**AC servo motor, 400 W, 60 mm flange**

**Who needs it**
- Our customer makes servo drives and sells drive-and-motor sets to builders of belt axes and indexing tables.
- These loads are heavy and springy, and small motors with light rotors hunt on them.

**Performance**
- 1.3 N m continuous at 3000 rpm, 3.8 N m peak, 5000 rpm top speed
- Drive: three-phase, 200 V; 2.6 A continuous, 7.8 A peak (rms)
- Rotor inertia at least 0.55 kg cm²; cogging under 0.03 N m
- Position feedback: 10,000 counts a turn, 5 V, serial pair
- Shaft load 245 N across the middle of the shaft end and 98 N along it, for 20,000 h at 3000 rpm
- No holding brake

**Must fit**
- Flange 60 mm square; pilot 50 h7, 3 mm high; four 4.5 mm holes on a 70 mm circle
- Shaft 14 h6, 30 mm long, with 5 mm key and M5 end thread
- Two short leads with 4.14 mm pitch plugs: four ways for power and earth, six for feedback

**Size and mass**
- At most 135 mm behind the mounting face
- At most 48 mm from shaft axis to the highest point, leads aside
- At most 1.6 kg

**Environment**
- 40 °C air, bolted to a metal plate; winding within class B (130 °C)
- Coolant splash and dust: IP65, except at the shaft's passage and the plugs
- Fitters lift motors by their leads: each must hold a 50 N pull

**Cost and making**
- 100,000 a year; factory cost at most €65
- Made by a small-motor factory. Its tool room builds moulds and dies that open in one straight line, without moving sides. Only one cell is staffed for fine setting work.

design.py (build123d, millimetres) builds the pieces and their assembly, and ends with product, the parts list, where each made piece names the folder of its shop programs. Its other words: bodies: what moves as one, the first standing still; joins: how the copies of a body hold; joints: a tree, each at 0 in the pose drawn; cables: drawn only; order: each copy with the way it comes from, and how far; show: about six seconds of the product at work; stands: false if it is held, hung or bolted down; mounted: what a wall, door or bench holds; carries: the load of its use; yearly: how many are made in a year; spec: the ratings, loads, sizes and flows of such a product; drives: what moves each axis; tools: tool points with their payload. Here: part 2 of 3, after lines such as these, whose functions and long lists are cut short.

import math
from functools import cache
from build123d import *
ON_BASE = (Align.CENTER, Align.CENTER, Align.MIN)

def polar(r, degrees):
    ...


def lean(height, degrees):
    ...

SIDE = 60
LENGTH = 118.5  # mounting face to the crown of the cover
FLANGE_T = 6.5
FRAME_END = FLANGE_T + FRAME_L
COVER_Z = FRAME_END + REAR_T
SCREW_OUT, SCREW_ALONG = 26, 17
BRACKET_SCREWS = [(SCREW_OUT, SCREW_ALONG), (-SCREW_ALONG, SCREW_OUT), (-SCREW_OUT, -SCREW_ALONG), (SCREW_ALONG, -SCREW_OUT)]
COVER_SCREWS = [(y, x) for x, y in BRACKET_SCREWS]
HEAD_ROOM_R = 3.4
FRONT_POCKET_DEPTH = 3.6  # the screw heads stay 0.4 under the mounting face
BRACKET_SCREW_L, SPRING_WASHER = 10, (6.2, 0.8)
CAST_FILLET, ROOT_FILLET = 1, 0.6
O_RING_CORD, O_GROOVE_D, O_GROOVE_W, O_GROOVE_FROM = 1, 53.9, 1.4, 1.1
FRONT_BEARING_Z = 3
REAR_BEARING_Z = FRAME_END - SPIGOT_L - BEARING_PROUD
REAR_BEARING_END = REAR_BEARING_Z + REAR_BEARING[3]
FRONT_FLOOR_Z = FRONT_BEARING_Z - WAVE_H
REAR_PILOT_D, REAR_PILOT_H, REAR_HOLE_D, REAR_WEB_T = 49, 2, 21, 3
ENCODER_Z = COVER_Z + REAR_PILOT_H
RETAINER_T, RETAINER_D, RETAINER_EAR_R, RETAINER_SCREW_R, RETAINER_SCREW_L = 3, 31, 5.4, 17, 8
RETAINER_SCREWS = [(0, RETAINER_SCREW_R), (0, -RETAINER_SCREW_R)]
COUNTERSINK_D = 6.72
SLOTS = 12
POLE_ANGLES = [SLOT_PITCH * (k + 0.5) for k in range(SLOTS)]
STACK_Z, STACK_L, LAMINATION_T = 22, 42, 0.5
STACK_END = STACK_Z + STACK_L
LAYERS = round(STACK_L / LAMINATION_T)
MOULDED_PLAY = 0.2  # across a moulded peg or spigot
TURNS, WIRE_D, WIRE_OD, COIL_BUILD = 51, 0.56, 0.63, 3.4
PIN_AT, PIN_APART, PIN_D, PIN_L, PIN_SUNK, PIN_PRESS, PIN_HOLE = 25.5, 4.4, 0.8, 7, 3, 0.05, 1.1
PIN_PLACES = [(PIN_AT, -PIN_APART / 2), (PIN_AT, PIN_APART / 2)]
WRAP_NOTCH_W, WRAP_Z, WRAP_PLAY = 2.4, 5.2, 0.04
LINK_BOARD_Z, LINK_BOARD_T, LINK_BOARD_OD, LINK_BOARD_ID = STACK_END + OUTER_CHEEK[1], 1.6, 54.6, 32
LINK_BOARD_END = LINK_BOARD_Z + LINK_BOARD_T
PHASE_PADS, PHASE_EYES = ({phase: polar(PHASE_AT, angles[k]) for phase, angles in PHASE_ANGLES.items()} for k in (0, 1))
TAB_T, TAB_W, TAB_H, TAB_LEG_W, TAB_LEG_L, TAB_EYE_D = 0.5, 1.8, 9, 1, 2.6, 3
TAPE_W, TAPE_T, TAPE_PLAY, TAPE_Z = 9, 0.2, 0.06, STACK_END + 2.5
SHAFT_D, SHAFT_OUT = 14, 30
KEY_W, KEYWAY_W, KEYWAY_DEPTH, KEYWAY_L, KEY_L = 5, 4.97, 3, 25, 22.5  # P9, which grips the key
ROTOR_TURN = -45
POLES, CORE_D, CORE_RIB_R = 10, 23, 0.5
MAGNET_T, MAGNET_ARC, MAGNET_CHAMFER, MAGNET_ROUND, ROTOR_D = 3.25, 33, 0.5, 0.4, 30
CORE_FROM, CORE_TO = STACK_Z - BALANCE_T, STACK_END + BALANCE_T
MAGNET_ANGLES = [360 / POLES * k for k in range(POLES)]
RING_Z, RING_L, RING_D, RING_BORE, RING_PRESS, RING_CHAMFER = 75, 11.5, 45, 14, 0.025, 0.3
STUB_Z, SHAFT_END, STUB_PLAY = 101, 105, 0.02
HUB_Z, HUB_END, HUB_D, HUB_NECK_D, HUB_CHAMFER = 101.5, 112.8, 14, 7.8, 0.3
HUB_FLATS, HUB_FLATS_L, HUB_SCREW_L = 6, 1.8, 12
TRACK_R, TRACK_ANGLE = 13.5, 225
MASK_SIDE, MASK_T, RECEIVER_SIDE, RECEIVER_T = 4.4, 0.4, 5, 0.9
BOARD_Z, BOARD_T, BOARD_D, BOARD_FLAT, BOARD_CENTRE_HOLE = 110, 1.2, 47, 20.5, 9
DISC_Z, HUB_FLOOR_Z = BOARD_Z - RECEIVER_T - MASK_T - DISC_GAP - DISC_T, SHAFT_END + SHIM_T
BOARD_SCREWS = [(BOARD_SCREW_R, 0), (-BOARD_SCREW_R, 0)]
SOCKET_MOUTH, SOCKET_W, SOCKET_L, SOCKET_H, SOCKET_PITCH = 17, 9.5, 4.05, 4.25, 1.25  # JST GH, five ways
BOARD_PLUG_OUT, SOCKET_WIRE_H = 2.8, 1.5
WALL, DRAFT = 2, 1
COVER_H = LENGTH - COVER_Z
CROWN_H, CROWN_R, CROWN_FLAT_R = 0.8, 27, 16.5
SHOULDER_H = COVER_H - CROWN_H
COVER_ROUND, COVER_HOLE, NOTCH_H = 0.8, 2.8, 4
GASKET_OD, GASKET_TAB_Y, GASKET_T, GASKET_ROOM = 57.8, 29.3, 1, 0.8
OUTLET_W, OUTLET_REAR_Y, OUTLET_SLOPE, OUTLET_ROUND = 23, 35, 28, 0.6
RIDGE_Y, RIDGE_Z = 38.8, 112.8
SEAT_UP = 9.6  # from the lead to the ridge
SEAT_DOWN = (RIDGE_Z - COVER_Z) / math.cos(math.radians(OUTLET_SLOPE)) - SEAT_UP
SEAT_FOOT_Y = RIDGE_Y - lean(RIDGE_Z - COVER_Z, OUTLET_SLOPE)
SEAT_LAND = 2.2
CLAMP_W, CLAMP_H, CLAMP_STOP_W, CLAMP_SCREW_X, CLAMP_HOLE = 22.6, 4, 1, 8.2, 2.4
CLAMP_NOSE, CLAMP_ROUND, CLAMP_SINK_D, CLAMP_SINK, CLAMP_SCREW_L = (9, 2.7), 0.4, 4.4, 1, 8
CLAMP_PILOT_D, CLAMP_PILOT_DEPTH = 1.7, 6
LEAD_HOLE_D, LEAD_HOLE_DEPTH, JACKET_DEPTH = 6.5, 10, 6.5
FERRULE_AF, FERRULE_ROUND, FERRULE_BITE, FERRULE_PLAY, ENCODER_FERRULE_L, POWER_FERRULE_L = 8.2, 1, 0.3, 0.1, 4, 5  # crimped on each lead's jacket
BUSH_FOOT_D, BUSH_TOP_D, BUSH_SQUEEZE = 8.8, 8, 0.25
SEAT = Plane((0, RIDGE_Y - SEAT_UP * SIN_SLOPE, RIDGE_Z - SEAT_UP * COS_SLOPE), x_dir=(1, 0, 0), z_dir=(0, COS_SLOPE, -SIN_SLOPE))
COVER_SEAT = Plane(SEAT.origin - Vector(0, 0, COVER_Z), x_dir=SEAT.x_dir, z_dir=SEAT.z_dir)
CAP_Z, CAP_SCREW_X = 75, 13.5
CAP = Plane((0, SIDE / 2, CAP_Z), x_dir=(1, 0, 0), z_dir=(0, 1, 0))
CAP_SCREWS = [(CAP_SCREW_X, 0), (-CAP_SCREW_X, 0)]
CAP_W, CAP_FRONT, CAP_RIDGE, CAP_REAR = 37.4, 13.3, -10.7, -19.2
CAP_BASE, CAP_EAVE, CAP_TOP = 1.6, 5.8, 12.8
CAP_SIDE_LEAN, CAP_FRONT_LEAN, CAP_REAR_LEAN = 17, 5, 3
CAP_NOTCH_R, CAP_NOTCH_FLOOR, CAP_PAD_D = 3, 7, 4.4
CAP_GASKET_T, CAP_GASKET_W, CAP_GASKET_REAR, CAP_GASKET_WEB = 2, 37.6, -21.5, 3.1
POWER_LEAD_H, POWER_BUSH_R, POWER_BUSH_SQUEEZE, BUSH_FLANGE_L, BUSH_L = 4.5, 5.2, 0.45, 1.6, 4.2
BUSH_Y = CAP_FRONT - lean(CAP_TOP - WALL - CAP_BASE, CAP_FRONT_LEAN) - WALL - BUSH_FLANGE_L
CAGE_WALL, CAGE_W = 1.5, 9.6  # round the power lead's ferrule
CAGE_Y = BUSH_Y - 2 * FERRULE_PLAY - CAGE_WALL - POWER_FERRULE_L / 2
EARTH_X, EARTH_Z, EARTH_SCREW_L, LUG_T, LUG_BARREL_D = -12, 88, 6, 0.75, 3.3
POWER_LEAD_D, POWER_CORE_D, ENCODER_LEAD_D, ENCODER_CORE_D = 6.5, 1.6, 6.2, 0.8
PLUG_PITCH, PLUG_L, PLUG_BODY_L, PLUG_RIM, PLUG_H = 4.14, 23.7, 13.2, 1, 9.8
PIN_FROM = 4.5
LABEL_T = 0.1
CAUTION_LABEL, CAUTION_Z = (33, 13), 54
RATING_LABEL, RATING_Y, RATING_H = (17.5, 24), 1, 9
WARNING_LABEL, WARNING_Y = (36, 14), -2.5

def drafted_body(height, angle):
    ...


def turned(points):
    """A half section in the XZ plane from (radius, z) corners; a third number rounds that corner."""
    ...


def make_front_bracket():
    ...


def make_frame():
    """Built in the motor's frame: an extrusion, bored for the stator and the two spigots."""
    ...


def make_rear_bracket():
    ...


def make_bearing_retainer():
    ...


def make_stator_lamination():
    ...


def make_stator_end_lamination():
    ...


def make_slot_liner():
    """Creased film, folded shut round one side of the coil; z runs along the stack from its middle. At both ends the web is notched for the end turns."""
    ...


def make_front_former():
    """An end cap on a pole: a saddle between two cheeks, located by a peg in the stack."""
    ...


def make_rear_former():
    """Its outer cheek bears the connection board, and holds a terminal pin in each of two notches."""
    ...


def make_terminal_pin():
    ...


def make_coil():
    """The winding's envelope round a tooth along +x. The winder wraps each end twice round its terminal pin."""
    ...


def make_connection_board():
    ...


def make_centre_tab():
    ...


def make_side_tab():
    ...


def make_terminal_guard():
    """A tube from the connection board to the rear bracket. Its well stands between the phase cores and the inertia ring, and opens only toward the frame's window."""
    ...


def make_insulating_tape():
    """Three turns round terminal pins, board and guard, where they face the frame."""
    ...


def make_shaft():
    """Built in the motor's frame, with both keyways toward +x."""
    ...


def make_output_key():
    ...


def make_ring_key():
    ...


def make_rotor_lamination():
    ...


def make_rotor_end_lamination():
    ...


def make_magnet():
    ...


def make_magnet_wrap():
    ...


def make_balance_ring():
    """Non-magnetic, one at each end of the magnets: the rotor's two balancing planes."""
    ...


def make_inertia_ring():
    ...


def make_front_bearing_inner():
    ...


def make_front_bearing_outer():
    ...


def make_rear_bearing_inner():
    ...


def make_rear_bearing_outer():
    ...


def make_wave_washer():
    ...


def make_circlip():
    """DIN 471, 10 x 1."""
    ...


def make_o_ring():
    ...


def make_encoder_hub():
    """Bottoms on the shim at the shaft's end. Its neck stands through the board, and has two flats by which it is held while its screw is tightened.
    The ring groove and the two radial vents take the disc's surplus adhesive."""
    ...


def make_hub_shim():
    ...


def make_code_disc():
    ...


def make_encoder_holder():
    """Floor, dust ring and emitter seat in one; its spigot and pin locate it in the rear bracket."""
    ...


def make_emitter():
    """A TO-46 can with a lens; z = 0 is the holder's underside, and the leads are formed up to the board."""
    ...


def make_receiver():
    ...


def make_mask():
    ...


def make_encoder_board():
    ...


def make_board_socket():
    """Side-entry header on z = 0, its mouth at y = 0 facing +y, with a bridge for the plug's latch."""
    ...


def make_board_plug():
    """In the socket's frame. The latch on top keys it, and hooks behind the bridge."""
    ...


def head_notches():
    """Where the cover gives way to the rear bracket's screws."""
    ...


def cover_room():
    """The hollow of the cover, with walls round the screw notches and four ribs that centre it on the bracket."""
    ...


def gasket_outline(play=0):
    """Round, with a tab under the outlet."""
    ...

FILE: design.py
@cache
def outlet_pocket():
    """The core hollows the outlet on both sides of a web: from within the cover, and through the seat, narrower between the clamp screws."""
    inner, wide, narrow = OUTLET_W / 2 - SEAT_LAND, CLAMP_W / 2 - CLAMP_STOP_W - 1.5, CLAMP_SCREW_X - SEAT_LAND
    foot, step, top = (COVER_SEAT.from_local_coords((0, y, 0)).Y for y in (SEAT_DOWN - SEAT_LAND, -3, SEAT_LAND - SEAT_UP))
    with BuildPart() as pocket:
        with BuildSketch() as plan:
            Polygon((-wide, top), (-wide, step), (-narrow, step), (-narrow, foot), (narrow, foot), (narrow, step), (wide, step), (wide, top), align=None)
            fillet(plan.vertices(), 0.5)
        extrude(amount=SHOULDER_H - WALL)
        draft([side for side in pocket.faces() if abs(side.normal_at().Z) < 0.5], Plane.XY, DRAFT / 2)
        with BuildSketch():
            with Locations((0, GASKET_TAB_Y - 1.4)):
                RectangleRounded(2 * inner, 8, 1, align=(Align.CENTER, Align.MAX))
        extrude(amount=SHOULDER_H - WALL, taper=DRAFT / 2)
        with BuildSketch(Plane.YZ):
            Polygon((0, 0), (RIDGE_Y, 0), (RIDGE_Y - WALL, RIDGE_Z - COVER_Z), (OUTLET_REAR_Y - WALL, COVER_H), (0, COVER_H), align=None)
        extrude(amount=OUTLET_W, both=True, mode=Mode.INTERSECT)
    return pocket.part


@cache
def cover_moulding():
    """z = 0 is the rim, on the rear bracket."""
    with BuildPart() as outlet:
        with BuildSketch(Plane.YZ):
            Polygon((0, 0), (SEAT_FOOT_Y, 0), (RIDGE_Y, RIDGE_Z - COVER_Z), (OUTLET_REAR_Y, COVER_H), (0, COVER_H), align=None)
        extrude(amount=OUTLET_W, both=True)
        with BuildSketch():
            Rectangle(OUTLET_W, 2 * SIDE)
        extrude(amount=COVER_H, taper=DRAFT, mode=Mode.INTERSECT)
        fillet([edge for edge in outlet.edges() if abs(edge.center().X) > 1 and edge.center().Y > 1 and edge.center().Z > RIDGE_Z - COVER_Z], OUTLET_ROUND)
    with BuildPart() as cover:
        add(drafted_body(SHOULDER_H, DRAFT))
        fillet(cover.edges().group_by(Axis.Z)[-1], COVER_ROUND)
        with Locations((0, 0, SHOULDER_H)):
            Cone(CROWN_R, CROWN_FLAT_R, CROWN_H, align=ON_BASE)
        add(outlet.part)
        extrude(head_notches(), amount=NOTCH_H, taper=DRAFT, mode=Mode.SUBTRACT)
        with Locations(*COVER_SCREWS):
            Cone(COVER_HOLE / 2 + 0.15, COVER_HOLE / 2 - 0.05, SHOULDER_H, align=ON_BASE, mode=Mode.SUBTRACT)
        # hollows, gasket rebate and cored corners
        add([cover_room(), outlet_pocket()], mode=Mode.SUBTRACT)
        extrude(gasket_outline(0.2), amount=GASKET_ROOM, mode=Mode.SUBTRACT)
        with PolarLocations(0, 4):
            with Locations((SCREW_OUT - 0.2, SCREW_ALONG - 1, NOTCH_H)):
                Cone(2.1, 1.85, SHOULDER_H - WALL - NOTCH_H, align=ON_BASE, mode=Mode.SUBTRACT)
    return cover.part


def ferrule_outline(play=0):
    with BuildSketch() as outline:
        RegularPolygon(FERRULE_AF / 2 + play, 6, major_radius=False)
        fillet(outline.vertices(), FERRULE_ROUND + play)
    return outline.sketch


def make_cover():
    with BuildPart() as cover:
        add(cover_moulding())
        # machined, since they lie askew to the draw. The lead's ferrule stands on the pocket's floor, in the web, with its face flush with the seat
        extrude(COVER_SEAT * ferrule_outline(FERRULE_PLAY), amount=-ENCODER_FERRULE_L, mode=Mode.SUBTRACT)
        with Locations(COVER_SEAT):
            Hole(LEAD_HOLE_D / 2, LEAD_HOLE_DEPTH)
            with GridLocations(2 * CLAMP_SCREW_X, 0, 2, 1):
                Hole(CLAMP_PILOT_D / 2, CLAMP_PILOT_DEPTH)
    return cover.part


def make_cover_gasket():
    with BuildPart() as gasket:
        with BuildSketch():
            add(gasket_outline())
            Circle(REAR_PILOT_D / 2 + 0.05, mode=Mode.SUBTRACT)
            with Locations(*BRACKET_SCREWS):
                Circle(HEAD_ROOM_R, mode=Mode.SUBTRACT)
        extrude(amount=GASKET_T)
    return gasket.part


def clamp_underside():
    """(y, z) corners of the lead clamp's underside, down the slope."""
    return [(-SEAT_UP, 0), (SEAT_DOWN, 0), (SEAT_DOWN + 0.2, 1), CLAMP_NOSE]


def clamp_recess(inset=0, run_out=1):
    """The room for the bush's flange, open toward the seat's foot. The rim on its other three sides bears on the seat, and limits the squeeze."""
    rim = CLAMP_STOP_W + inset
    with BuildSketch() as recess:
        with Locations((0, rim - SEAT_UP)):
            RectangleRounded(CLAMP_W - 2 * rim, SEAT_UP + SEAT_DOWN - rim + run_out, 0.7 - inset, align=(Align.CENTER, Align.MIN))
    return recess.sketch


def make_lead_clamp():
    """In the seat's frame: z along the lead, y down the slope."""
    with BuildPart() as clamp:
        with BuildSketch(Plane.YZ):
            Polygon(*clamp_underside(), (CLAMP_NOSE[0] - 0.2, CLAMP_NOSE[1] + 0.5), (SEAT_DOWN, CLAMP_H), (lean(CLAMP_H, OUTLET_SLOPE) - SEAT_UP, CLAMP_H),
                    (0.05 - SEAT_UP, 1.2), align=None)
        extrude(amount=CLAMP_W, both=True)
        with BuildSketch():
            Rectangle(CLAMP_W, SIDE)
        extrude(amount=CLAMP_H, taper=2 * DRAFT, mode=Mode.INTERSECT)
        fillet([edge for edge in clamp.edges() if abs(edge.center().X) > 1 and edge.center().Z > CLAMP_H / 2 + 0.5], CLAMP_ROUND)
        extrude(clamp_recess(), amount=GASKET_ROOM, taper=2 * DRAFT, mode=Mode.SUBTRACT)
        with Locations((0, 0, GASKET_ROOM)):
            Cone(BUSH_FOOT_D / 2 - BUSH_SQUEEZE, BUSH_TOP_D / 2 - BUSH_SQUEEZE, CLAMP_H - GASKET_ROOM, align=ON_BASE, mode=Mode.SUBTRACT)
            with GridLocations(2 * CLAMP_SCREW_X, 0, 2, 1):
                Cone(CLAMP_HOLE / 2 + 0.1, CLAMP_HOLE / 2, CLAMP_H - GASKET_ROOM, align=ON_BASE, mode=Mode.SUBTRACT)
        with Locations(*[(x, 0, CLAMP_H) for x in (-CLAMP_SCREW_X, CLAMP_SCREW_X)]):
            Hole(CLAMP_SINK_D / 2, CLAMP_SINK)
    return clamp.part


def make_encoder_bush():
    """In the seat's frame: the flange seals the seat, and the clamp wedges the cone, which stands on the ferrule, onto the lead."""
    with BuildPart() as bush:
        with BuildSketch():
            add(clamp_recess(0.2, -0.2))
            with GridLocations(2 * CLAMP_SCREW_X, 0, 2, 1):
                Circle(1.1, mode=Mode.SUBTRACT)
        extrude(amount=GASKET_T)
        with Locations((0, 0, GASKET_ROOM)):
            Cone(BUSH_FOOT_D / 2, BUSH_TOP_D / 2, CLAMP_H - GASKET_ROOM, align=ON_BASE)
        Hole(ENCODER_LEAD_D / 2)
    return bush.part


def cap_body(inset):
    """The cap's outside, or with an inset its hollow, carried on below the base."""
    drop, rise = 6, CAP_TOP - CAP_BASE
    low = CAP_BASE - drop
    with BuildPart() as body:
        with BuildSketch(Plane.YZ):
            Polygon((CAP_FRONT + lean(drop, CAP_FRONT_LEAN), low), (CAP_FRONT - lean(rise, CAP_FRONT_LEAN), CAP_TOP), (CAP_RIDGE, CAP_TOP),
                    (CAP_REAR + lean(CAP_EAVE - CAP_BASE, CAP_REAR_LEAN), CAP_EAVE), (CAP_REAR - lean(drop, CAP_REAR_LEAN), low), align=None)
            if inset:
                offset(amount=-inset, kind=Kind.INTERSECTION)
        extrude(amount=CAP_W, both=True)
        with BuildSketch(Plane.XZ):
            with Locations((0, low)):
                width = CAP_W + 2 * lean(drop, CAP_SIDE_LEAN) - 2 * inset / math.cos(math.radians(CAP_SIDE_LEAN))
                Trapezoid(width, drop + rise + 1, 90 - CAP_SIDE_LEAN, align=(Align.CENTER, Align.MIN))
        extrude(amount=CAP_W, both=True, mode=Mode.INTERSECT)
    return body.part


def cap_screw_slots(radius):
    """Round-ended slots from the cap's screws out through its sides."""
    with BuildSketch() as slots:
        with PolarLocations(CAP_SCREW_X + 5, 2):
            SlotCenterToCenter(10, 2 * radius)
    return slots.sketch


def ferrule_cage():
    """Hangs from the cap's ceiling and straddles the power lead. Its end walls stop the ferrule both ways, and back the bush's flange."""
    length, top = POWER_FERRULE_L + 2 * FERRULE_PLAY, CAP_TOP - WALL
    with BuildPart() as cage:
        with BuildSketch(Plane.XY.offset(top + WALL / 2)):
            with Locations((0, CAGE_Y)):
                Rectangle(CAGE_W + 2 * CAGE_WALL, length + 2 * CAGE_WALL)
        extrude(amount=CAP_BASE - top - WALL / 2, taper=DRAFT / 2)
        with BuildSketch(Plane.XY.offset(CAP_BASE)):
            with Locations((0, CAGE_Y)):
                Rectangle(CAGE_W, length)
        extrude(amount=top - CAP_BASE, taper=DRAFT / 2, mode=Mode.SUBTRACT)
        with BuildSketch(Plane.XZ.offset(-CAGE_Y)):
            with Locations((0, POWER_LEAD_H / 2)):
                SlotCenterToCenter(POWER_LEAD_H, POWER_LEAD_D + MOULDED_PLAY, rotation=90)
        extrude(amount=length, both=True, mode=Mode.SUBTRACT)
    return cage.part


@cache
def cap_room():
    """The cap's hollow, less the walls round its screw notches and the ferrule's cage, and the arch for the bush."""
    with BuildPart() as room:
        add(cap_body(WALL))
        fillet(room.edges().filter_by_position(Axis.Z, CAP_BASE - 1, CAP_TOP), ROOT_FILLET)
        extrude(Plane.XY.offset(CAP_NOTCH_FLOOR - WALL) * cap_screw_slots(CAP_NOTCH_R + 1.7), amount=CAP_TOP, taper=-DRAFT, mode=Mode.SUBTRACT)
        extrude(Plane.XY.offset(CAP_BASE) * cap_screw_slots(CAP_PAD_D / 2 + 1.2), amount=CAP_TOP, taper=-DRAFT, mode=Mode.SUBTRACT)
        with BuildSketch(Plane.XZ.offset(WALL + 2 - CAP_FRONT)):
            with Locations((0, POWER_LEAD_H - POWER_BUSH_R)):
                SlotCenterToCenter(2 * POWER_BUSH_R, 2 * POWER_BUSH_R, rotation=90)
        extrude(amount=-3 * WALL)
        add(ferrule_cage(), mode=Mode.SUBTRACT)
    return room.part


@cache
def make_power_cap():
    with BuildPart() as cap:
        add(cap_body(0))
        fillet(cap.edges().filter_by_position(Axis.Z, CAP_BASE - 3, CAP_TOP + 1), 0.4)
        split(bisect_by=Plane.XY.offset(CAP_BASE), keep=Keep.TOP)
        add(cap_room(), mode=Mode.SUBTRACT)
        extrude(Plane.XY.offset(CAP_NOTCH_FLOOR) * cap_screw_slots(CAP_NOTCH_R), amount=CAP_TOP, taper=-DRAFT, mode=Mode.SUBTRACT)
        with Locations(*CAP_SCREWS):
            Cylinder(CAP_PAD_D / 2, CAP_BASE, align=ON_BASE)  # stands on the frame and limits the gasket's squeeze
            Cone(COVER_HOLE / 2, COVER_HOLE / 2 - 0.08, CAP_NOTCH_FLOOR, align=ON_BASE, mode=Mode.SUBTRACT)
    return cap.part


def make_cap_gasket():
    front, web = CAP_FRONT, CAP_GASKET_WEB
    inner_front, inner_rear = front - web - 0.2, CAP_REAR + WALL + 0.3
    with BuildPart() as gasket:
        with BuildSketch():
            with Locations((0, (front + CAP_GASKET_REAR) / 2)):
                RectangleRounded(CAP_GASKET_W, front - CAP_GASKET_REAR, 1)
            with Locations((0, (inner_front + inner_rear) / 2)):
                RectangleRounded(CAP_GASKET_W - 2 * web, inner_front - inner_rear, 1.5, mode=Mode.SUBTRACT)
            with Locations((0, front)):
                Rectangle(2 * POWER_BUSH_R, 4 * web, mode=Mode.SUBTRACT)
            with Locations(*CAP_SCREWS):
                Circle(CAP_PAD_D / 2 + web)
                Circle(CAP_PAD_D / 2, mode=Mode.SUBTRACT)
        extrude(amount=CAP_GASKET_T)
    return gasket.part


def make_power_bush():
    """z runs along the lead from the inner end, and y = 0 is the lead's axis. The flange hooks behind the cap's front wall."""
    r = POWER_BUSH_R + POWER_BUSH_SQUEEZE
    with BuildPart() as bush:
        with BuildSketch():
            Circle(r)
            Rectangle(2 * r, POWER_LEAD_H, align=(Align.CENTER, Align.MAX))
            with Locations((0, -POWER_LEAD_H)):
                Rectangle(SIDE, SIDE, align=(Align.CENTER, Align.MAX), mode=Mode.SUBTRACT)
        extrude(amount=BUSH_L)
        with BuildSketch():
            Circle(POWER_BUSH_R + 1)
            with Locations((0, CAP_GASKET_T + 0.2 - POWER_LEAD_H)):
                Rectangle(SIDE, SIDE, align=(Align.CENTER, Align.MAX), mode=Mode.SUBTRACT)
        extrude(amount=BUSH_FLANGE_L)
        Hole(POWER_LEAD_D / 2)
    return bush.part


def ferrule(lead_d, length):
    """Crimped to a hexagon, which bites into the lead's jacket; z runs along the lead from its middle."""
    with BuildPart() as sleeve:
        with BuildSketch():
            add(ferrule_outline())
            Circle((lead_d - FERRULE_BITE) / 2, mode=Mode.SUBTRACT)
        extrude(amount=length / 2, both=True)
    return sleeve.part


def make_power_ferrule():
    return ferrule(POWER_LEAD_D, POWER_FERRULE_L)


def make_encoder_ferrule():
    return ferrule(ENCODER_LEAD_D, ENCODER_FERRULE_L)


def flat_label(size):
    with BuildPart() as label:
        with BuildSketch():
            RectangleRounded(*size, 0.5)
        extrude(amount=LABEL_T)
    return label.part


def make_caution_label():
    return flat_label(CAUTION_LABEL)


def make_rating_label():
    return flat_label(RATING_LABEL)


def make_warning_label():
    """Laid over the cover's crown, whose top is z = 0."""
    crown = [(0, 0), (CROWN_FLAT_R, 0), (CROWN_R, -CROWN_H)]
    with BuildPart() as label:
        revolve(turned([*crown, *[(r, z + LABEL_T) for r, z in reversed(crown)]]), Axis.Z)
        with BuildSketch():
            with Locations((0, WARNING_Y)):
                RectangleRounded(*WARNING_LABEL, 0.5)
        extrude(amount=CROWN_H, both=True, mode=Mode.INTERSECT)
    return label.part


# ---------------------------------------------------------------- screws, lug, sleeves and plugs


def cross_recess(top, span):
    with BuildPart() as recess:
        with BuildSketch(Plane.XY.offset(top)):
            Rectangle(span, span / 4)
            Rectangle(span / 4, span)
        extrude(amount=-span / 2)
        with Locations((0, 0, top - span / 2)):
            Cone(span / 6, span / 2, span / 2, align=ON_BASE, mode=Mode.INTERSECT)
    return recess.part


def pan_screw(d, length, head_d, head_h, washer=(0, 0), point=0.12):
    """The origin is the middle of the bearing face. washer: outside and thickness of a captive spring washer."""
    washer_d, under = washer
    top, tip = under + head_h, under - length
    with BuildPart() as screw:
        revolve(turned([
            (0, tip), (d / 2 - min(point, 0.4) * d, tip), (d / 2, tip + point * d), (d / 2, under), (head_d / 2, under),
            (head_d / 2, under + 0.68 * head_h, 0.3 * head_h), (0.28 * head_d, top), (0, top)]), Axis.Z)
        if under:
            Cylinder(washer_d / 2, under, align=ON_BASE)
        add(cross_recess(top, 0.55 * head_d), mode=Mode.SUBTRACT)
    return screw.part


def make_bracket_screw():
    return pan_screw(3, BRACKET_SCREW_L, 5.6, 2.4, SPRING_WASHER)


def make_cover_screw():
    return pan_screw(2.5, 25, 5, 2.1)


def make_cap_screw():
    return pan_screw(2.5, 10, 5, 2.1)


def make_clamp_screw():
    return pan_screw(2.2, CLAMP_SCREW_L, 4.2, 1.8, point=0.8)


def make_board_screw():
    return pan_screw(2, 16, 4, 1.6)


def make_hub_screw():
    return pan_screw(3, HUB_SCREW_L, 5.6, 2.4)


def make_earth_screw():
    return pan_screw(3, EARTH_SCREW_L, 5.6, 2.4, SPRING_WASHER)


def make_retainer_screw():
    with BuildPart() as screw:
        revolve(turned([(0, -RETAINER_SCREW_L), (1.2, -RETAINER_SCREW_L), (1.5, 0.3 - RETAINER_SCREW_L), (1.5, 1.5 - COUNTERSINK_D / 2), (COUNTERSINK_D / 2, 0), (0, 0)]), Axis.Z)
        with BuildSketch():
            RegularPolygon(1, 6, major_radius=False)
        extrude(amount=-1.2, mode=Mode.SUBTRACT)
    return screw.part


def make_earth_lug():
    with BuildPart() as lug:
        with BuildSketch():
            Circle(5.7 / 2)
            Rectangle(4.8, 2.8, align=(Align.MIN, Align.CENTER))
            Circle(3.2 / 2, mode=Mode.SUBTRACT)
        extrude(amount=LUG_T)
        with BuildSketch(Plane.YZ.offset(4.2)):
            with Locations((0, LUG_BARREL_D / 2)):
                Circle(LUG_BARREL_D / 2)
                Circle(LUG_BARREL_D / 2 - LUG_T + 0.01, mode=Mode.SUBTRACT)
        extrude(amount=4.8)
    return lug.part


# Heat-shrink sleeves: length on the jacket, length overall, and bore on the loose cores
POWER_SLEEVE, ENCODER_SLEEVE, SLEEVE_WALL = (15, 23, 4.6), (21, 33, 3.4), 0.55


def sleeve(lead_d, on_jacket, length, neck_d):
    inside = [(lead_d / 2, 0), (lead_d / 2, on_jacket), (neck_d / 2, on_jacket + 2), (neck_d / 2, length)]
    with BuildPart() as tube:
        revolve(turned([*inside, *[(r + SLEEVE_WALL, z) for r, z in reversed(inside)]]), Axis.Z)
    return tube.part


def make_power_sleeve():
    return sleeve(POWER_LEAD_D, *POWER_SLEEVE)


def make_encoder_sleeve():
    return sleeve(ENCODER_LEAD_D, *ENCODER_SLEEVE)


def make_core_marker():
    with BuildPart() as marker:
        Cylinder(1.4, 6, align=ON_BASE)
        Hole(POWER_CORE_D / 2)
    return marker.part


def plug_ways(columns):
    return [((k - (columns - 1) / 2) * PLUG_PITCH, row * PLUG_PITCH / 2) for row in (1, -1) for k in range(columns)]


def plug(columns):
    """Wires enter at z = 0, the silos point to +z and the latch lies on +y. Chamfered silos key it."""
    width, top, silo = PLUG_H + (columns - 2) * PLUG_PITCH, PLUG_H / 2, PLUG_PITCH - 0.4
    with BuildPart() as housing:
        with BuildSketch():
            RectangleRounded(width, PLUG_H, 0.4)
        extrude(amount=PLUG_BODY_L)
        Box(width + 2 * PLUG_RIM, PLUG_H + 2 * PLUG_RIM, 1.2, align=ON_BASE)
        for k, centre in enumerate(plug_ways(columns)):
            with BuildSketch(Plane.XY.offset(PLUG_BODY_L)) as section:
                with Locations(centre):
                    Rectangle(silo, silo)
                chamfer(section.vertices().group_by(Axis.Y)[0], 0.8 if k % 3 == 0 else 0.2)
            extrude(amount=PLUG_L - PLUG_BODY_L)
        with BuildSketch(Plane.YZ):
            Polygon((top, 9), (top, 11), (top + 1.4, 11), (top + 1.4, 17), (top + 0.5, 17), (top + 0.5, 18), (top + 1.8, 20), (top + 2.4, 20), (top + 2.4, 7),
                    (top + 3, 2.5), (top + 2, 2.5), (top + 1.4, 7), (top + 1.4, 9), align=None)
        extrude(amount=1.7, both=True)
        with Locations(*plug_ways(columns)):
            Cylinder(1.5, PLUG_BODY_L - 1.5, align=ON_BASE, mode=Mode.SUBTRACT)
            Hole(1.05)
            with Locations((0, 0, PLUG_BODY_L)):
                Cylinder(1.4, PLUG_L, align=ON_BASE, mode=Mode.SUBTRACT)
    return housing.part


def make_power_plug():
    return plug(2)


def make_encoder_plug():
    return plug(3)


def crimp_pin(core_d):
    """In the plug's frame: its collar and its lance lie on either side of the housing's shoulder."""
    collar, lance, barrel = PLUG_BODY_L - 1.5, PLUG_BODY_L, core_d / 2 + 0.3
    with BuildPart() as pin:
        revolve(turned([
            (core_d / 2, PIN_FROM), (barrel, PIN_FROM), (barrel, collar - 1), (1.4, collar - 1), (1.4, collar), (1, collar), (1, lance), (1.35, lance),
            (0.6, lance + 2.5), (0.6, PLUG_L - 2), (0.2, PLUG_L - 1), (0, PLUG_L - 1), (0, collar - 2), (core_d / 2, collar - 2)]), Axis.Z)
    return pin.part


def make_power_pin():
    return crimp_pin(POWER_CORE_D)


def make_signal_pin():
    return crimp_pin(ENCODER_CORE_D)


# ---------------------------------------------------------------- places

MOTOR = Pos(0, 0, SIDE / 2) * Rot(0, 90, 0)
ROTOR = MOTOR * Rot(0, 0, ROTOR_TURN)
FORWARD = Rot(180, 0, 0)
POLE_PLACES = [MOTOR * Rot(0, 0, a) for a in POLE_ANGLES]
LINER_PLACES = [Pos(0, 0, STACK_Z + STACK_L / 2) * Rot(turn, 0, 0) for turn in (0, 180)]
LAYER_Z = [STACK_Z + LAMINATION_T * k for k in range(LAYERS)]
O_RING_OFF = O_GROOVE_FROM + O_GROOVE_W / 2
TRACK = MOTOR * Rot(0, 0, TRACK_ANGLE) * Pos(TRACK_R, 0)
SOCKET = MOTOR * Pos(0, SOCKET_MOUTH, BOARD_Z + BOARD_T)
ON_CAP, ON_SEAT = MOTOR * CAP.location, MOTOR * SEAT.location
ON_EARTH = ON_CAP * Pos(EARTH_X, CAP_Z - EARTH_Z)
LABEL_SIDE = MOTOR * Plane((-SIDE / 2, 0, 0), x_dir=(0, 0, 1), z_dir=(-1, 0, 0)).location


def key_place(z):
    return ROTOR * Plane((SHAFT_D / 2 - KEYWAY_DEPTH, 0, z), x_dir=(0, 0, 1), z_dir=(1, 0, 0)).location


def tab_place(phase):
    pad, eye = Vector(PHASE_PADS[phase]), Vector(PHASE_EYES[phase])
    along = (eye - pad).normalized() if eye != pad else Vector(1, 0, 0)
    return MOTOR * Plane(pad + Vector(0, 0, LINK_BOARD_END), x_dir=along, z_dir=along.cross(Vector(0, 0, 1))).location * Pos(0, 0, -TAB_T / 2)


def lying(point, heading, dip=0):
    """A frame at that point whose z runs along the heading (degrees from +x), and whose y is up."""
    along = Vector(*polar(1, heading), -lean(1, dip))
    return Plane(point, x_dir=(*polar(1, heading + 90), 0), z_dir=along).location


POWER_SLEEVE_AT = lying((-89, 34, 19), 249, 5)
ENCODER_SLEEVE_AT = lying((-56, 75, 7), 240, 2)
POWER_PLUG_AT = lying((-108.5, -13.5, PLUG_H / 2 + PLUG_RIM), 256)
ENCODER_PLUG_AT = lying((-82, 33.5, PLUG_H / 2 + PLUG_RIM), 241)
POWER_WAYS, SIGNAL_WAYS = plug_ways(2), [w for k, w in enumerate(plug_ways(3)) if k != 3]
POWER_CORES = [(-1, 1), (1, 1), (-1, -1), (1, -1)]
MARKER_AT = POWER_SLEEVE_AT * Pos(1.2, 1.2, POWER_SLEEVE[1] + 2)


# ---------------------------------------------------------------- wiring


def spot(place, x=0, y=0, z=0):
    return [round(v, 2) for v in (place * Pos(x, y, z)).position]


def way(place, x=0, y=0, z=1):
    return [round(v, 3) for v in ((place * Pos(x, y, z)).position - place.position).normalized()]


def via(place, point, heading=(0, 0, 1)):
    return ["housing", spot(place, *point), way(place, *heading)]


def cable(d, finish, stations):
    return {"d": d, "finish": finish, "through": stations}


def free_run(first, points, last):
    """Stations of a lead as it lies, each heading from the one before it to the one after."""
    chain = [Vector(p) for p in (first[1], *points, last[1])]
    headings = [((b - a).normalized() + (c - b).normalized()).normalized() for a, b, c in zip(chain, chain[1:], chain[2:])]
    return [first, *(["housing", list(p), [round(v, 3) for v in h]] for p, h in zip(points, headings)), last]


POWER_JACKET_Z, POWER_Y = 75.5, SIDE / 2 + POWER_LEAD_H
POWER_RUN = [(34, 42, 29), (16, 52, 28), (-2, 61.5, 26), (-20, 67.5, 24), (-38, 69.5, 23), (-54, 67.5, 22), (-66.5, 62.5, 21), (-76, 55, 20.5), (-84.5, 43.5, 20)]
ENCODER_RUN = [(94.8, 47.3, 30), (86.3, 57.2, 29), (69, 73, 28), (52, 85.5, 26), (34, 95.3, 23), (16, 100.5, 20), (-3, 102, 17), (-22, 98.5, 13.5), (-41.5, 89, 9.5)]
PHASE_COLOURS = {"U": "red plastic", "V": "white plastic", "W": "black plastic", "earth": "#3aa655 plastic"}
SIGNAL_COLOURS = ["white plastic", "black plastic", "#8fb8de plastic", "#7a4fa0 plastic", "dark grey plastic"]
CORE_EXITS = {"U": (1.4, 0), "V": (0, -1.4), "W": (-1.4, 0), "earth": (0, 1.4)}
# The slack of the encoder's cores, which lets the board plug go in before the cover is down: its front, the first core's y, the least bend, and the cores' spacing
SLACK_Z, SLACK_Y, SLACK_R, SLACK_PITCH = 102.2, 22.7, 2.8, 0.85


def phase_core(name):
    """From the jacket's end, in a quarter turn down through the frame's window, to the eye of its solder tab."""
    start, eye = Vector(CORE_EXITS[name][0], POWER_Y + CORE_EXITS[name][1], POWER_JACKET_Z), Vector(*PHASE_EYES[name], LINK_BOARD_END + TAB_H)
    radius, down = eye.Z - start.Z, Vector(eye.X - start.X, eye.Y - start.Y).normalized()
    turn = [via(MOTOR, start + down * radius * (1 - c) + Vector(0, 0, radius * s), down * s + Vector(0, 0, c)) for c, s in (polar(1, a) for a in (0, 45, 90))]
    return [*turn, via(MOTOR, eye - down * TAB_T, down)]


def earth_core():
    x, y = CORE_EXITS["earth"]
    return [via(MOTOR, (x, POWER_Y + y, POWER_JACKET_Z)), via(MOTOR, (2.2, 34.2, EARTH_Z - 5.3), (0.05, -0.4, 1)),
            via(ON_EARTH, (9, 0, LUG_BARREL_D / 2), (-1, 0, 0)), via(ON_EARTH, (6, 0, LUG_BARREL_D / 2), (-1, 0, 0))]


def signal_core(k):
    """From the jacket's end under the seat, once round the room beside the board, to way k of the board's plug. The five lie side by side."""
    x, y, top, r = (2 - k) * SOCKET_PITCH, SLACK_Y + k * SLACK_PITCH, BOARD_Z + BOARD_T + SOCKET_WIRE_H, SLACK_R
    first_r, last_r, left, right = r + (4 - k) * SLACK_PITCH, r + k * SLACK_PITCH, -r - 2 * SLACK_PITCH, r + 2.2 * SOCKET_PITCH
    turned_z = SEAT.from_local_coords((left, 0, -JACKET_DEPTH - first_r)).Z
    return [via(ON_SEAT, (left + first_r, 0, -JACKET_DEPTH), (0, 0, -1)), via(ON_SEAT, (left, 0, -JACKET_DEPTH - first_r), (-1, 0, 0)),
            *(via(MOTOR, (left - r, y, z), (0, 0, -1)) for z in (turned_z - r, SLACK_Z + r)), *(via(MOTOR, (end, y, SLACK_Z), (1, 0, 0)) for end in (left, right)),
            *(via(MOTOR, (right + r, y, z)) for z in (SLACK_Z + r, top - r)), *(via(MOTOR, (end, y, top), (-1, 0, 0)) for end in (right, x + last_r)),
            via(MOTOR, (x, y - last_r, top), (0, -1, 0)), via(SOCKET, (x, BOARD_PLUG_OUT - 2, SOCKET_WIRE_H), (0, -1, 0))]


def loose_core(sleeve_at, sleeve_size, exit_xy, plug_at, way_xy, straight=0):
    """From the jacket's end in a sleeve to a pin of the plug."""
    return [via(sleeve_at, (*exit_xy, sleeve_size[0])), via(sleeve_at, (*exit_xy, sleeve_size[1] + straight)),
            via(plug_at, (*way_xy, 0)), via(plug_at, (*way_xy, PIN_FROM + 3))]

CABLES = [
    cable(POWER_LEAD_D, "black rubber", [
        via(MOTOR, (0, POWER_Y, POWER_JACKET_Z), (0, 0, -1)),
        *free_run(via(MOTOR, (0, POWER_Y, 58), (0, 0, -1)), POWER_RUN, via(POWER_SLEEVE_AT, (0, 0, 0))), via(POWER_SLEEVE_AT, (0, 0, POWER_SLEEVE[0]))]),
    cable(ENCODER_LEAD_D, "black rubber", [
        via(ON_SEAT, (0, 0, -JACKET_DEPTH)),
        *free_run(via(ON_SEAT, (0, 0, CLAMP_H + 0.5)), ENCODER_RUN, via(ENCODER_SLEEVE_AT, (0, 0, 0))), via(ENCODER_SLEEVE_AT, (0, 0, ENCODER_SLEEVE[0]))]),
    *[cable(POWER_CORE_D, PHASE_COLOURS[name], phase_core(name)) for name in PHASE_PADS],
    cable(POWER_CORE_D, PHASE_COLOURS["earth"], earth_core()),
    *[cable(POWER_CORE_D, colour, loose_core(POWER_SLEEVE_AT, POWER_SLEEVE, (1.2 * x, 1.2 * y) if (x, y) == (1, 1) else (0.8 * x, 0.8 * y), POWER_PLUG_AT, pin, 8))
      for colour, (x, y), pin in zip(PHASE_COLOURS.values(), POWER_CORES, POWER_WAYS)],
    *[cable(ENCODER_CORE_D, colour, signal_core(k)) for k, colour in enumerate(SIGNAL_COLOURS)],
    *[cable(ENCODER_CORE_D, colour, loose_core(ENCODER_SLEEVE_AT, ENCODER_SLEEVE, (pin[0] / 4.5, pin[1] / 4), ENCODER_PLUG_AT, pin))
      for colour, pin in zip(SIGNAL_COLOURS, SIGNAL_WAYS)],
]


# ---------------------------------------------------------------- order of assembly

REAR, FRONT, OUTLET_SIDE = way(MOTOR), way(MOTOR, 0, 0, -1), way(MOTOR, 0, 1, 0)


def copies(piece, count, first=1):
    return [f"{piece}-{first + k}" for k in range(count)]


def put(names, direction=None, travel=0):
    step = {"put": [names] if isinstance(names, str) else names}
    return {**step, "from": direction, "travel": travel} if direction else step


def stacked(layers):
    return [put(layers[0]), *(put(layer, REAR, 2) for layer in layers[1:])]


POLE_LAYERS = [[f"Stator end lamination-{k + 1}", *copies("Stator lamination", LAYERS - 1, 1 + (LAYERS - 1) * k)] for k in range(SLOTS)]
CORE_LAYERS = ["Rotor end lamination-1", *copies("Rotor lamination", LAYERS - 1)]
POLE_PINS, TABS = [copies("Terminal pin", 2, 1 + 2 * k) for k in range(SLOTS)], ["Centre tab-1", *copies("Side tab", 2)]
MAGNETS, BALANCE_RINGS = copies("Magnet", POLES), copies("Balance ring", 2)
POWER_PINS, SIGNAL_PINS = copies("Power pin", 4), copies("Signal pin", 5)


def pole_group(k):
    # The stack leaves the die pressed together. The winder holds the liners on the tooth with their flaps open, and folds them shut over the coil
    place = POLE_PLACES[k]
    return {"group": f"pole {k + 1}", "steps": [
        *stacked(POLE_LAYERS[k]),
        put(f"Front former-{k + 1}", FRONT, 4), put(f"Rear former-{k + 1}", REAR, 4), put(POLE_PINS[k], REAR, 6),
        put(f"Slot liner-{2 * k + 1}", way(place, 0, 1, 0), 6), put(f"Slot liner-{2 * k + 2}", way(place, 0, -1, 0), 6),
        {"put": [f"Coil-{k + 1}"], "in_place": "wound"}]}


# Cables have no steps here. Each lead is threaded through its bush, and has its ferrule crimped on. The phase cores are soldered to their tabs from outside,
# through the window, once the rotor is in; the encoder lead is threaded through the cover before its board plug goes on; sleeves slide on before
# the pins are crimped
ORDER = [
    *[pole_group(k) for k in range(SLOTS)],
    {"group": "connections", "steps": [put("Connection board-1"), put(TABS, REAR, 4)]},
    {"group": "stator", "steps": [
        put("@pole 1"), *(put(f"@pole {k + 1}", REAR, 60) for k in range(1, SLOTS)), put("@connections", REAR, 8), put("Terminal guard-1", REAR, 14),
        {"put": ["Insulating tape-1"], "in_place": "wound"}]},
    {"group": "rotor core", "steps": stacked(CORE_LAYERS)},
    {"group": "rear end", "steps": [
        put("Rear bracket-1"), put("O-ring-2", FRONT, 6), put(["Rear bearing inner-1", "Rear bearing outer-1"], FRONT, 10),
        put("Bearing retainer-1", FRONT, 4), put(copies("Retainer screw", 2), FRONT, 10)]},
    # The rear end is pressed on by its bearing's inner ring, through the holder's pilot bore
    {"group": "rotor", "steps": [
        put("Shaft-1"), put("Balance ring-1", REAR, 88), put("@rotor core", REAR, 86),
        *(put(magnet, way(ROTOR, *polar(1, a), 0), 5) for magnet, a in zip(MAGNETS, MAGNET_ANGLES)),
        put("Balance ring-2", REAR, 44), {"put": ["Magnet wrap-1"], "in_place": "wound"},
        put("Ring key-1", way(ROTOR, 1, 0, 0), 6), put("Inertia ring-1", REAR, 35), put("@rear end", REAR, 20), put("Circlip-1", REAR, 8)]},
    {"group": "front end", "steps": [put("Front bracket-1"), put("O-ring-1", REAR, 8), put("Wave washer-1", REAR, 15)]},
    {"group": "holder", "steps": [put("Encoder holder-1"), put("Emitter-1", FRONT, 14)]},
    # Under a microscope the mask is set over the receiver's diodes
    {"group": "board", "steps": [put("Encoder board-1"), put("Receiver-1", FRONT, 3), put("Mask-1", FRONT, 3), put("Board socket-1", REAR, 3)]},
    {"group": "wound frame", "steps": [put("Frame-1"), put("@stator", REAR, 82)]},
    # The motor is built on its rotor, which stands upright with the shaft's rear end on the press's anvil; the rear bracket hangs clear of it. A centre in the
    # shaft's tip holds it against the magnets' pull while the wound frame is lowered on guides. The front bearing is pressed on by its inner ring, so that
    # the force runs down the shaft into the anvil, and none passes through balls
    put("@rotor"), put("@wound frame", FRONT, 126), put(["Front bearing inner-1", "Front bearing outer-1"], FRONT, 46), put("@front end", FRONT, 46),
    put(copies("Bracket screw", 4), FRONT, 14), put(copies("Bracket screw", 4, 5), REAR, 12),
    # The hub goes on over a retaining compound, and is screwed tight before the disc is laid on it. A direct current from U to V holds the rotor while the
    # disc is turned to the edge of its commutation track. The shaft then turns in its own bearings, the disc is pushed under a microscope until its track
    # runs true within 0.005, and its adhesive is cured through the glass. The board is shifted until all six signals are full, and screwed down, and the
    # controller stores the angle that remains
    put("@holder", REAR, 8), put("Hub shim-1", REAR, 8), put("Encoder hub-1", REAR, 10), put("Hub screw-1", REAR, 14), put("Code disc-1", REAR, 10),
    put("@board", REAR, 8), put(copies("Board screw", 2), REAR, 18),
    put("Board plug-1", OUTLET_SIDE, 8), put("Cover gasket-1", REAR, 18), put("Cover-1", REAR, 20), put(copies("Cover screw", 4), REAR, 27),
    put("Earth lug-1", OUTLET_SIDE, 4), put("Earth screw-1", OUTLET_SIDE, 7),
    put("Power bush-1", OUTLET_SIDE, 4), put("Power ferrule-1", OUTLET_SIDE, 4), put("Cap gasket-1", OUTLET_SIDE, 12),
    put("Encoder ferrule-1", way(ON_SEAT), 6), put("Encoder bush-1", way(ON_SEAT), 5), put("Lead clamp-1", way(ON_SEAT), 6), put(copies("Clamp screw", 2), way(ON_SEAT), 11),
    put("Power cap-1", OUTLET_SIDE, 13), put(copies("Cap screw", 2), OUTLET_SIDE, 19),
    put("Output key-1", way(ROTOR, 1, 0, 0), 6), put(["Caution label-1", "Rating label-1"], way(LABEL_SIDE), 5), put("Warning label-1", REAR, 5),
    put("Power sleeve-1", way(POWER_SLEEVE_AT, 0, 1, 0), 10), put("Core marker-1", way(POWER_SLEEVE_AT), 8), put("Encoder sleeve-1", way(ENCODER_SLEEVE_AT, 0, 1, 0), 10),
    put("Power plug-1", [0, 0, 1], 15), put(POWER_PINS, way(POWER_PLUG_AT, 0, 0, -1), 24),
    put("Encoder plug-1", way(ENCODER_PLUG_AT, 1, 0, 0), 20), put(SIGNAL_PINS, way(ENCODER_PLUG_AT, 0, 0, -1), 24),
]

JOINS = [
    # the die presses each layer's pegs into the layer before
    *[[a, b, "press"] for layers in (*POLE_LAYERS, CORE_LAYERS) for a, b in zip(layers, layers[1:])],
    *[[layers[0], "Frame-1", "glue"] for layers in POLE_LAYERS],
    # the impregnating varnish sets formers and liners on their poles
    *[[f"Front former-{k + 1}", layers[0], "glue"] for k, layers in enumerate(POLE_LAYERS)],
    *[[f"Rear former-{k + 1}", layers[-1], "glue"] for k, layers in enumerate(POLE_LAYERS)],
    *[[f"Slot liner-{k + 1}", f"Coil-{k // 2 + 1}", "glue"] for k in range(2 * SLOTS)],
    *[[pin, f"Rear former-{k + 1}", "press"] for k, pins in enumerate(POLE_PINS) for pin in pins],
    *[[pin, other, "solder"] for k, pins in enumerate(POLE_PINS) for pin in pins for other in (f"Coil-{k + 1}", "Connection board-1")],
    *[[tab, "Connection board-1", "solder"] for tab in TABS],
    ["Terminal guard-1", "Connection board-1", "glue"], ["Insulating tape-1", "Terminal guard-1", "glue"],
    *[[part, "Shaft-1", "press"] for part in (CORE_LAYERS[0], CORE_LAYERS[-1], *BALANCE_RINGS)],
    *[[magnet, other, "glue"] for magnet in MAGNETS for other in (*BALANCE_RINGS, "Magnet wrap-1")],
    *[[part, "Shaft-1", "press"] for part in ("Inertia ring-1", "Front bearing inner-1", "Rear bearing inner-1", "Output key-1")],
    # anaerobic adhesive locks hub and screw as they were set, and epoxy the board
    ["Encoder hub-1", "Shaft-1", "glue"], ["Hub screw-1", "Shaft-1", "glue"], ["Encoder board-1", "Encoder holder-1", "glue"],
    # the machine screws that have no spring washer take a thread lock of medium strength
    *[[screw, "Rear bracket-1", "glue"] for screw in (*copies("Retainer screw", 2), *copies("Board screw", 2), *copies("Cover screw", 4))],
    *[[screw, "Frame-1", "glue"] for screw in copies("Cap screw", 2)],
    ["Code disc-1", "Encoder hub-1", "glue"], ["Emitter-1", "Encoder holder-1", "glue"], ["Mask-1", "Receiver-1", "glue"],
    *[[part, "Encoder board-1", "solder"] for part in ("Emitter-1", "Receiver-1", "Board socket-1")],
    ["Caution label-1", "Frame-1", "glue"], ["Rating label-1", "Cover-1", "glue"], ["Warning label-1", "Cover-1", "glue"],
    ["Board plug-1", "Board socket-1", "snap"],
    *[[pin, "Power plug-1", "snap"] for pin in POWER_PINS], *[[pin, "Encoder plug-1", "snap"] for pin in SIGNAL_PINS],
]


def made(folder, material, finish, **more):
    return {"folder": folder, "material": material, "finish": finish, **more}


def bought(name, material, finish, grams, **more):
    return {"bought": name, "material": material, "finish": finish, "grams": grams, **more}


def washer_screw(length, finish, grams):
    thread = {"male": True, "d": 3, "pitch": 0.5, "from": [0, 0, 0], "to": [0, 0, SPRING_WASHER[1] - length]}
    return bought(f"pan head screw M3x{length} with captive spring washer", "steel", finish, grams, threads=[thread])


if __name__ == "__main__":
    stator_lamination, rotor_lamination, liner, coil, magnet = make_stator_lamination(), make_rotor_lamination(), make_slot_liner(), make_coil(), make_magnet()
    front_former, rear_former, o_ring, power_pin, signal_pin = make_front_former(), make_rear_former(), make_o_ring(), make_power_pin(), make_signal_pin()
    bracket_screw, cover_screw, cap_screw = make_bracket_screw(), make_cover_screw(), make_cap_screw()
    clamp_screw, board_screw, retainer_screw, balance_ring = make_clamp_screw(), make_board_screw(), make_retainer_screw(), make_balance_ring()
    stator_end_lamination, terminal_pin, side_tab = make_stator_end_lamination(), make_terminal_pin(), make_side_tab()
    assembly = Compound(children=[
        MOTOR * make_frame(),  # Frame-1
        MOTOR * make_front_bracket(),  # Front bracket-1
        MOTOR * Pos(0, 0, FRAME_END) * make_rear_bracket(),  # Rear bracket-1
        *[MOTOR * Pos(0, 0, z) * o_ring for z in (FLANGE_T + O_RING_OFF, FRAME_END - O_RING_OFF)],  # O-ring
        *[MOTOR * Pos(x, y, FRONT_POCKET_DEPTH) * FORWARD * bracket_screw for x, y in BRACKET_SCREWS],  # Bracket screw
        *[MOTOR * Pos(x, y, COVER_Z) * bracket_screw for x, y in BRACKET_SCREWS],  # Bracket screw
        *[pole * Pos(0, 0, STACK_Z) * stator_end_lamination for pole in POLE_PLACES],  # Stator end lamination
        *[pole * Pos(0, 0, z) * stator_lamination for pole in POLE_PLACES for z in LAYER_Z[1:]],  # Stator lamination
        *[pole * Pos(0, 0, STACK_Z) * FORWARD * front_former for pole in POLE_PLACES],  # Front former
        *[pole * Pos(0, 0, STACK_END) * rear_former for pole in POLE_PLACES],  # Rear former
        *[pole * Pos(x, y, STACK_END + WRAP_Z - PIN_SUNK) * terminal_pin for pole in POLE_PLACES for x, y in PIN_PLACES],  # Terminal pin
        *[pole * side * liner for pole in POLE_PLACES for side in LINER_PLACES],  # Slot liner
        *[pole * Pos(0, 0, STACK_Z) * coil for pole in POLE_PLACES],  # Coil
        MOTOR * Pos(0, 0, LINK_BOARD_Z) * make_connection_board(),  # Connection board-1
        tab_place("V") * make_centre_tab(),  # Centre tab-1
        *[tab_place(phase) * side_tab for phase in "UW"],  # Side tab
        MOTOR * Pos(0, 0, LINK_BOARD_END) * make_terminal_guard(),  # Terminal guard-1
        MOTOR * Pos(0, 0, TAPE_Z) * make_insulating_tape(),  # Insulating tape-1
        ROTOR * make_shaft(),  # Shaft-1
        key_place(KEYWAY_L - SHAFT_OUT - KEY_L / 2) * make_output_key(),  # Output key-1
        ROTOR * Pos(0, 0, STACK_Z) * make_rotor_end_lamination(),  # Rotor end lamination-1
        *[ROTOR * Pos(0, 0, z) * rotor_lamination for z in LAYER_Z[1:]],  # Rotor lamination
        *[ROTOR * Rot(0, 0, a) * Pos(0, 0, STACK_Z) * magnet for a in MAGNET_ANGLES],  # Magnet
        *[ROTOR * Pos(0, 0, z) * balance_ring for z in (CORE_FROM, STACK_END)],  # Balance ring
        ROTOR * Pos(0, 0, STACK_Z) * make_magnet_wrap(),  # Magnet wrap-1
        key_place(RING_Z + RING_L / 2) * make_ring_key(),  # Ring key-1
        ROTOR * Pos(0, 0, RING_Z) * make_inertia_ring(),  # Inertia ring-1
        MOTOR * Pos(0, 0, FRONT_FLOOR_Z) * make_wave_washer(),  # Wave washer-1
        ROTOR * Pos(0, 0, FRONT_BEARING_Z) * make_front_bearing_inner(),  # Front bearing inner-1
        MOTOR * Pos(0, 0, FRONT_BEARING_Z) * make_front_bearing_outer(),  # Front bearing outer-1
        ROTOR * Pos(0, 0, REAR_BEARING_Z) * make_rear_bearing_inner(),  # Rear bearing inner-1
        MOTOR * Pos(0, 0, REAR_BEARING_Z) * make_rear_bearing_outer(),  # Rear bearing outer-1
        ROTOR * Pos(0, 0, REAR_BEARING_END) * make_circlip(),  # Circlip-1
        MOTOR * Pos(0, 0, REAR_BEARING_Z) * FORWARD * make_bearing_retainer(),  # Bearing retainer-1
        *[MOTOR * Pos(x, y, REAR_BEARING_Z - RETAINER_T) * FORWARD * retainer_screw for x, y in RETAINER_SCREWS],  # Retainer screw
        MOTOR * Pos(0, 0, ENCODER_Z) * make_encoder_holder(),  # Encoder holder-1
        TRACK * Pos(0, 0, ENCODER_Z) * make_emitter(),  # Emitter-1
        ROTOR * Pos(0, 0, SHAFT_END) * make_hub_shim(),  # Hub shim-1
        ROTOR * Pos(0, 0, HUB_Z) * make_encoder_hub(),  # Encoder hub-1
        ROTOR * Pos(0, 0, DISC_Z) * make_code_disc(),  # Code disc-1
        ROTOR * Pos(0, 0, HUB_END) * make_hub_screw(),  # Hub screw-1
        TRACK * Pos(0, 0, BOARD_Z - RECEIVER_T - MASK_T) * make_mask(),  # Mask-1
        TRACK * Pos(0, 0, BOARD_Z - RECEIVER_T) * make_receiver(),  # Receiver-1
        MOTOR * Pos(0, 0, BOARD_Z) * make_encoder_board(),  # Encoder board-1
        *[MOTOR * Pos(x, y, BOARD_Z + BOARD_T) * board_screw for x, y in BOARD_SCREWS],  # Board screw
        SOCKET * make_board_socket(),  # Board socket-1
        SOCKET * make_board_plug(),  # Board plug-1
        MOTOR * Pos(0, 0, COVER_Z) * make_cover_gasket(),  # Cover gasket-1
        MOTOR * Pos(0, 0, COVER_Z) * make_cover(),  # Cover-1
        *[MOTOR * Pos(x, y, COVER_Z + SHOULDER_H) * cover_screw for x, y in COVER_SCREWS],  # Cover screw
        ON_SEAT * Pos(0, 0, -ENCODER_FERRULE_L / 2) * make_encoder_ferrule(),  # Encoder ferrule-1
        ON_SEAT * make_encoder_bush(),  # Encoder bush-1
        ON_SEAT * make_lead_clamp(),  # Lead clamp-1
        *[ON_SEAT * Pos(x, 0, CLAMP_H - CLAMP_SINK) * clamp_screw for x in (-CLAMP_SCREW_X, CLAMP_SCREW_X)],  # Clamp screw
        ON_EARTH * make_earth_lug(),  # Earth lug-1
        ON_EARTH * Pos(0, 0, LUG_T) * make_earth_screw(),  # Earth screw-1
        ON_CAP * make_cap_gasket(),  # Cap gasket-1
        ON_CAP * Plane((0, BUSH_Y, POWER_LEAD_H), x_dir=(-1, 0, 0), z_dir=(0, 1, 0)).location * make_power_bush(),  # Power bush-1
        MOTOR * Pos(0, POWER_Y, CAP_Z - CAGE_Y) * make_power_ferrule(),  # Power ferrule-1
        ON_CAP * make_power_cap(),  # Power cap-1
        *[ON_CAP * Pos(x, y, CAP_NOTCH_FLOOR) * cap_screw for x, y in CAP_SCREWS],  # Cap screw
        LABEL_SIDE * Pos(CAUTION_Z, 0) * make_caution_label(),  # Caution label-1
        LABEL_SIDE * Pos(COVER_Z, RATING_Y) * Rot(0, DRAFT, 0) * Pos(RATING_H, 0) * make_rating_label(),  # Rating label-1
        MOTOR * Pos(0, 0, LENGTH) * make_warning_label(),  # Warning label-1
        POWER_SLEEVE_AT * make_power_sleeve(),  # Power sleeve-1
        MARKER_AT * make_core_marker(),  # Core marker-1
        ENCODER_SLEEVE_AT * make_encoder_sleeve(),  # Encoder sleeve-1
        POWER_PLUG_AT * make_power_plug(),  # Power plug-1
        ENCODER_PLUG_AT * make_encoder_plug(),  # Encoder plug-1
        *[POWER_PLUG_AT * Pos(x, y) * power_pin for x, y in POWER_WAYS],  # Power pin
        *[ENCODER_PLUG_AT * Pos(x, y) * signal_pin for x, y in SIGNAL_WAYS],  # Signal pin
    ])

product = {
    "name": "AC servo motor, 400 W, 60 mm flange",
    "yearly": 100000,
    "pieces": {
        "Frame": made("frame", "aluminium 6063-T6", "#e4e4e2 anodised aluminium"),
        "Front bracket": made("front_bracket", "aluminium A380", "#dedcd6 aluminium"),
        "Rear bracket": made("rear_bracket", "aluminium A380", "#dedcd6 aluminium"),
        "Bearing retainer": made("bearing_retainer", "structural steel S355", "zinc steel"),
        "Stator lamination": made("stator_lamination", "electrical steel M400-50A", "steel"),
        "Stator end lamination": made("stator_end_lamination", "electrical steel M400-50A", "steel"),
        "Front former": made("front_former", "PBT-GF30 V0", "#e8dfc4 plastic"),
        "Rear former": made("rear_former", "PBT-GF30 V0", "#e8dfc4 plastic"),
        "Slot liner": made("slot_liner", "PET", "white plastic"),
        "Connection board": made("connection_board", "FR4", "green plastic"),
        "Centre tab": made("centre_tab", "brass C260", "tin"),
        "Side tab": made("side_tab", "brass C260", "tin"),
        "Terminal guard": made("terminal_guard", "PBT-GF30 V0", "#e8dfc4 plastic"),
        "Shaft": made("shaft", "steel C45", "steel"),
        "Rotor lamination": made("rotor_lamination", "electrical steel M400-50A", "steel"),
        "Rotor end lamination": made("rotor_end_lamination", "electrical steel M400-50A", "steel"),
        "Balance ring": made("balance_ring", "stainless steel 304", "stainless steel"),
        "Inertia ring": made("inertia_ring", "steel C45", "blackened steel"),
        "Encoder holder": made("encoder_holder", "PBT-GF30", "black plastic"),
        "Encoder hub": made("encoder_hub", "aluminium 6061-T6", "aluminium"),
        "Encoder board": made("encoder_board", "FR4", "green plastic"),
        "Cover": made("cover", "PBT-GF30 V0", "#262626 plastic"),
        "Cover gasket": made("cover_gasket", "rubber NBR", "black rubber"),
        "Lead clamp": made("lead_clamp", "PBT-GF30 V0", "#303030 plastic"),
        "Encoder bush": made("encoder_bush", "rubber NBR", "black rubber"),
        "Power cap": made("power_cap", "PBT-GF30 V0", "#303030 plastic"),
        "Cap gasket": made("cap_gasket", "silicone", "#ebe6d6 rubber"),
        "Power bush": made("power_bush", "rubber NBR", "black rubber"),
        "Coil": bought(f"enamelled copper wire {WIRE_D} mm, grade 2, class F, {TURNS} turns (5.8 m), 0.40 ohm, 2.6 A, 2.7 W", "copper", "copper", 13.1),
        "Terminal pin": bought(f"knurled bobbin terminal pin {PIN_D} x {PIN_L}, tinned brass", "brass", "tin", 0.03),
        "Insulating tape": bought(f"self-adhesive polyester insulating tape {TAPE_W} x 0.065, 5 kV", "PET", "yellow plastic", 0.4, flexible=True),
        "Magnet": bought(f"neodymium arc magnet N48SH, {STACK_L} x {MAGNET_T}, {MAGNET_ARC} degrees, nickel plated", "neodymium", "nickel", 7.7),
        "Magnet wrap": bought("resin-loaded glass-fibre banding tape 0.2 mm", "glass fibre", "#d9cf9a plastic", 1.5),
        "Front bearing inner": {"bought": "BEARING 6202"},
        "Front bearing outer": {"bought": "BEARING 6202"},
        "Rear bearing inner": {"bought": "BEARING 6000"},
        "Rear bearing outer": {"bought": "BEARING 6000"},
        "Wave washer": bought("wave spring washer for bearing 6202, 34.6 x 29 x 0.4, 60 N", "spring steel", "bright steel", 0.878, flexible=True),
        "Circlip": bought("shaft circlip DIN 471 10 x 1, groove 9.6 x 1.1", "spring steel", "blackened spring steel", 0.427, flexible=True),
        "Output key": bought("parallel key DIN6885 C 5 x 5 x 22.5, steel C45", "steel C45", "bright steel", 4.3),
        "Ring key": bought("parallel key DIN6885 A 5 x 5 x 10, steel C45", "steel C45", "bright steel", 1.75),
        "O-ring": bought("O-ring 53 x 1, NBR 70", "rubber NBR", "black rubber", 0.16),
        "Hub shim": bought("shim ring 3 x 6 x 0.5, steel, DIN 988", "steel", "steel", 0.083),
        "Code disc": bought("chrome-on-glass code disc 32 x 8 x 1, 2500 lines with index and commutation tracks", "glass", "clear", 1.9),
        "Mask": bought("chrome-on-glass slit mask 4.4 x 4.4 x 0.4, for 2500 lines", "glass", "clear", 0.02),
        "Emitter": bought("infrared LED 850 nm 50 mA, TO-46 with lens", "steel", "gold", 0.3),
        "Receiver": bought("photodiode array encoder chip, six channels, 3.3 V, optoQFN 5 x 5", "epoxy", "black plastic", 0.07),
        "Board socket": bought("JST GH header SM05B-GHS-TB, 5 ways, 1 A", "PA6", "#efe9d8 plastic", 0.2),
        "Board plug": bought("JST GH plug GHR-05V-S, 5 ways, 1 A", "PA6", "white plastic", 0.1),
        "Power plug": bought("Mini Universal Mate-N-Lok plug 172167-1, 4 ways, 600 V 9 A", "PA6", "#f4f2ea plastic", 1.5),
        "Encoder plug": bought("Mini Universal Mate-N-Lok plug 172168-1, 6 ways", "PA6", "#f4f2ea plastic", 2.1),
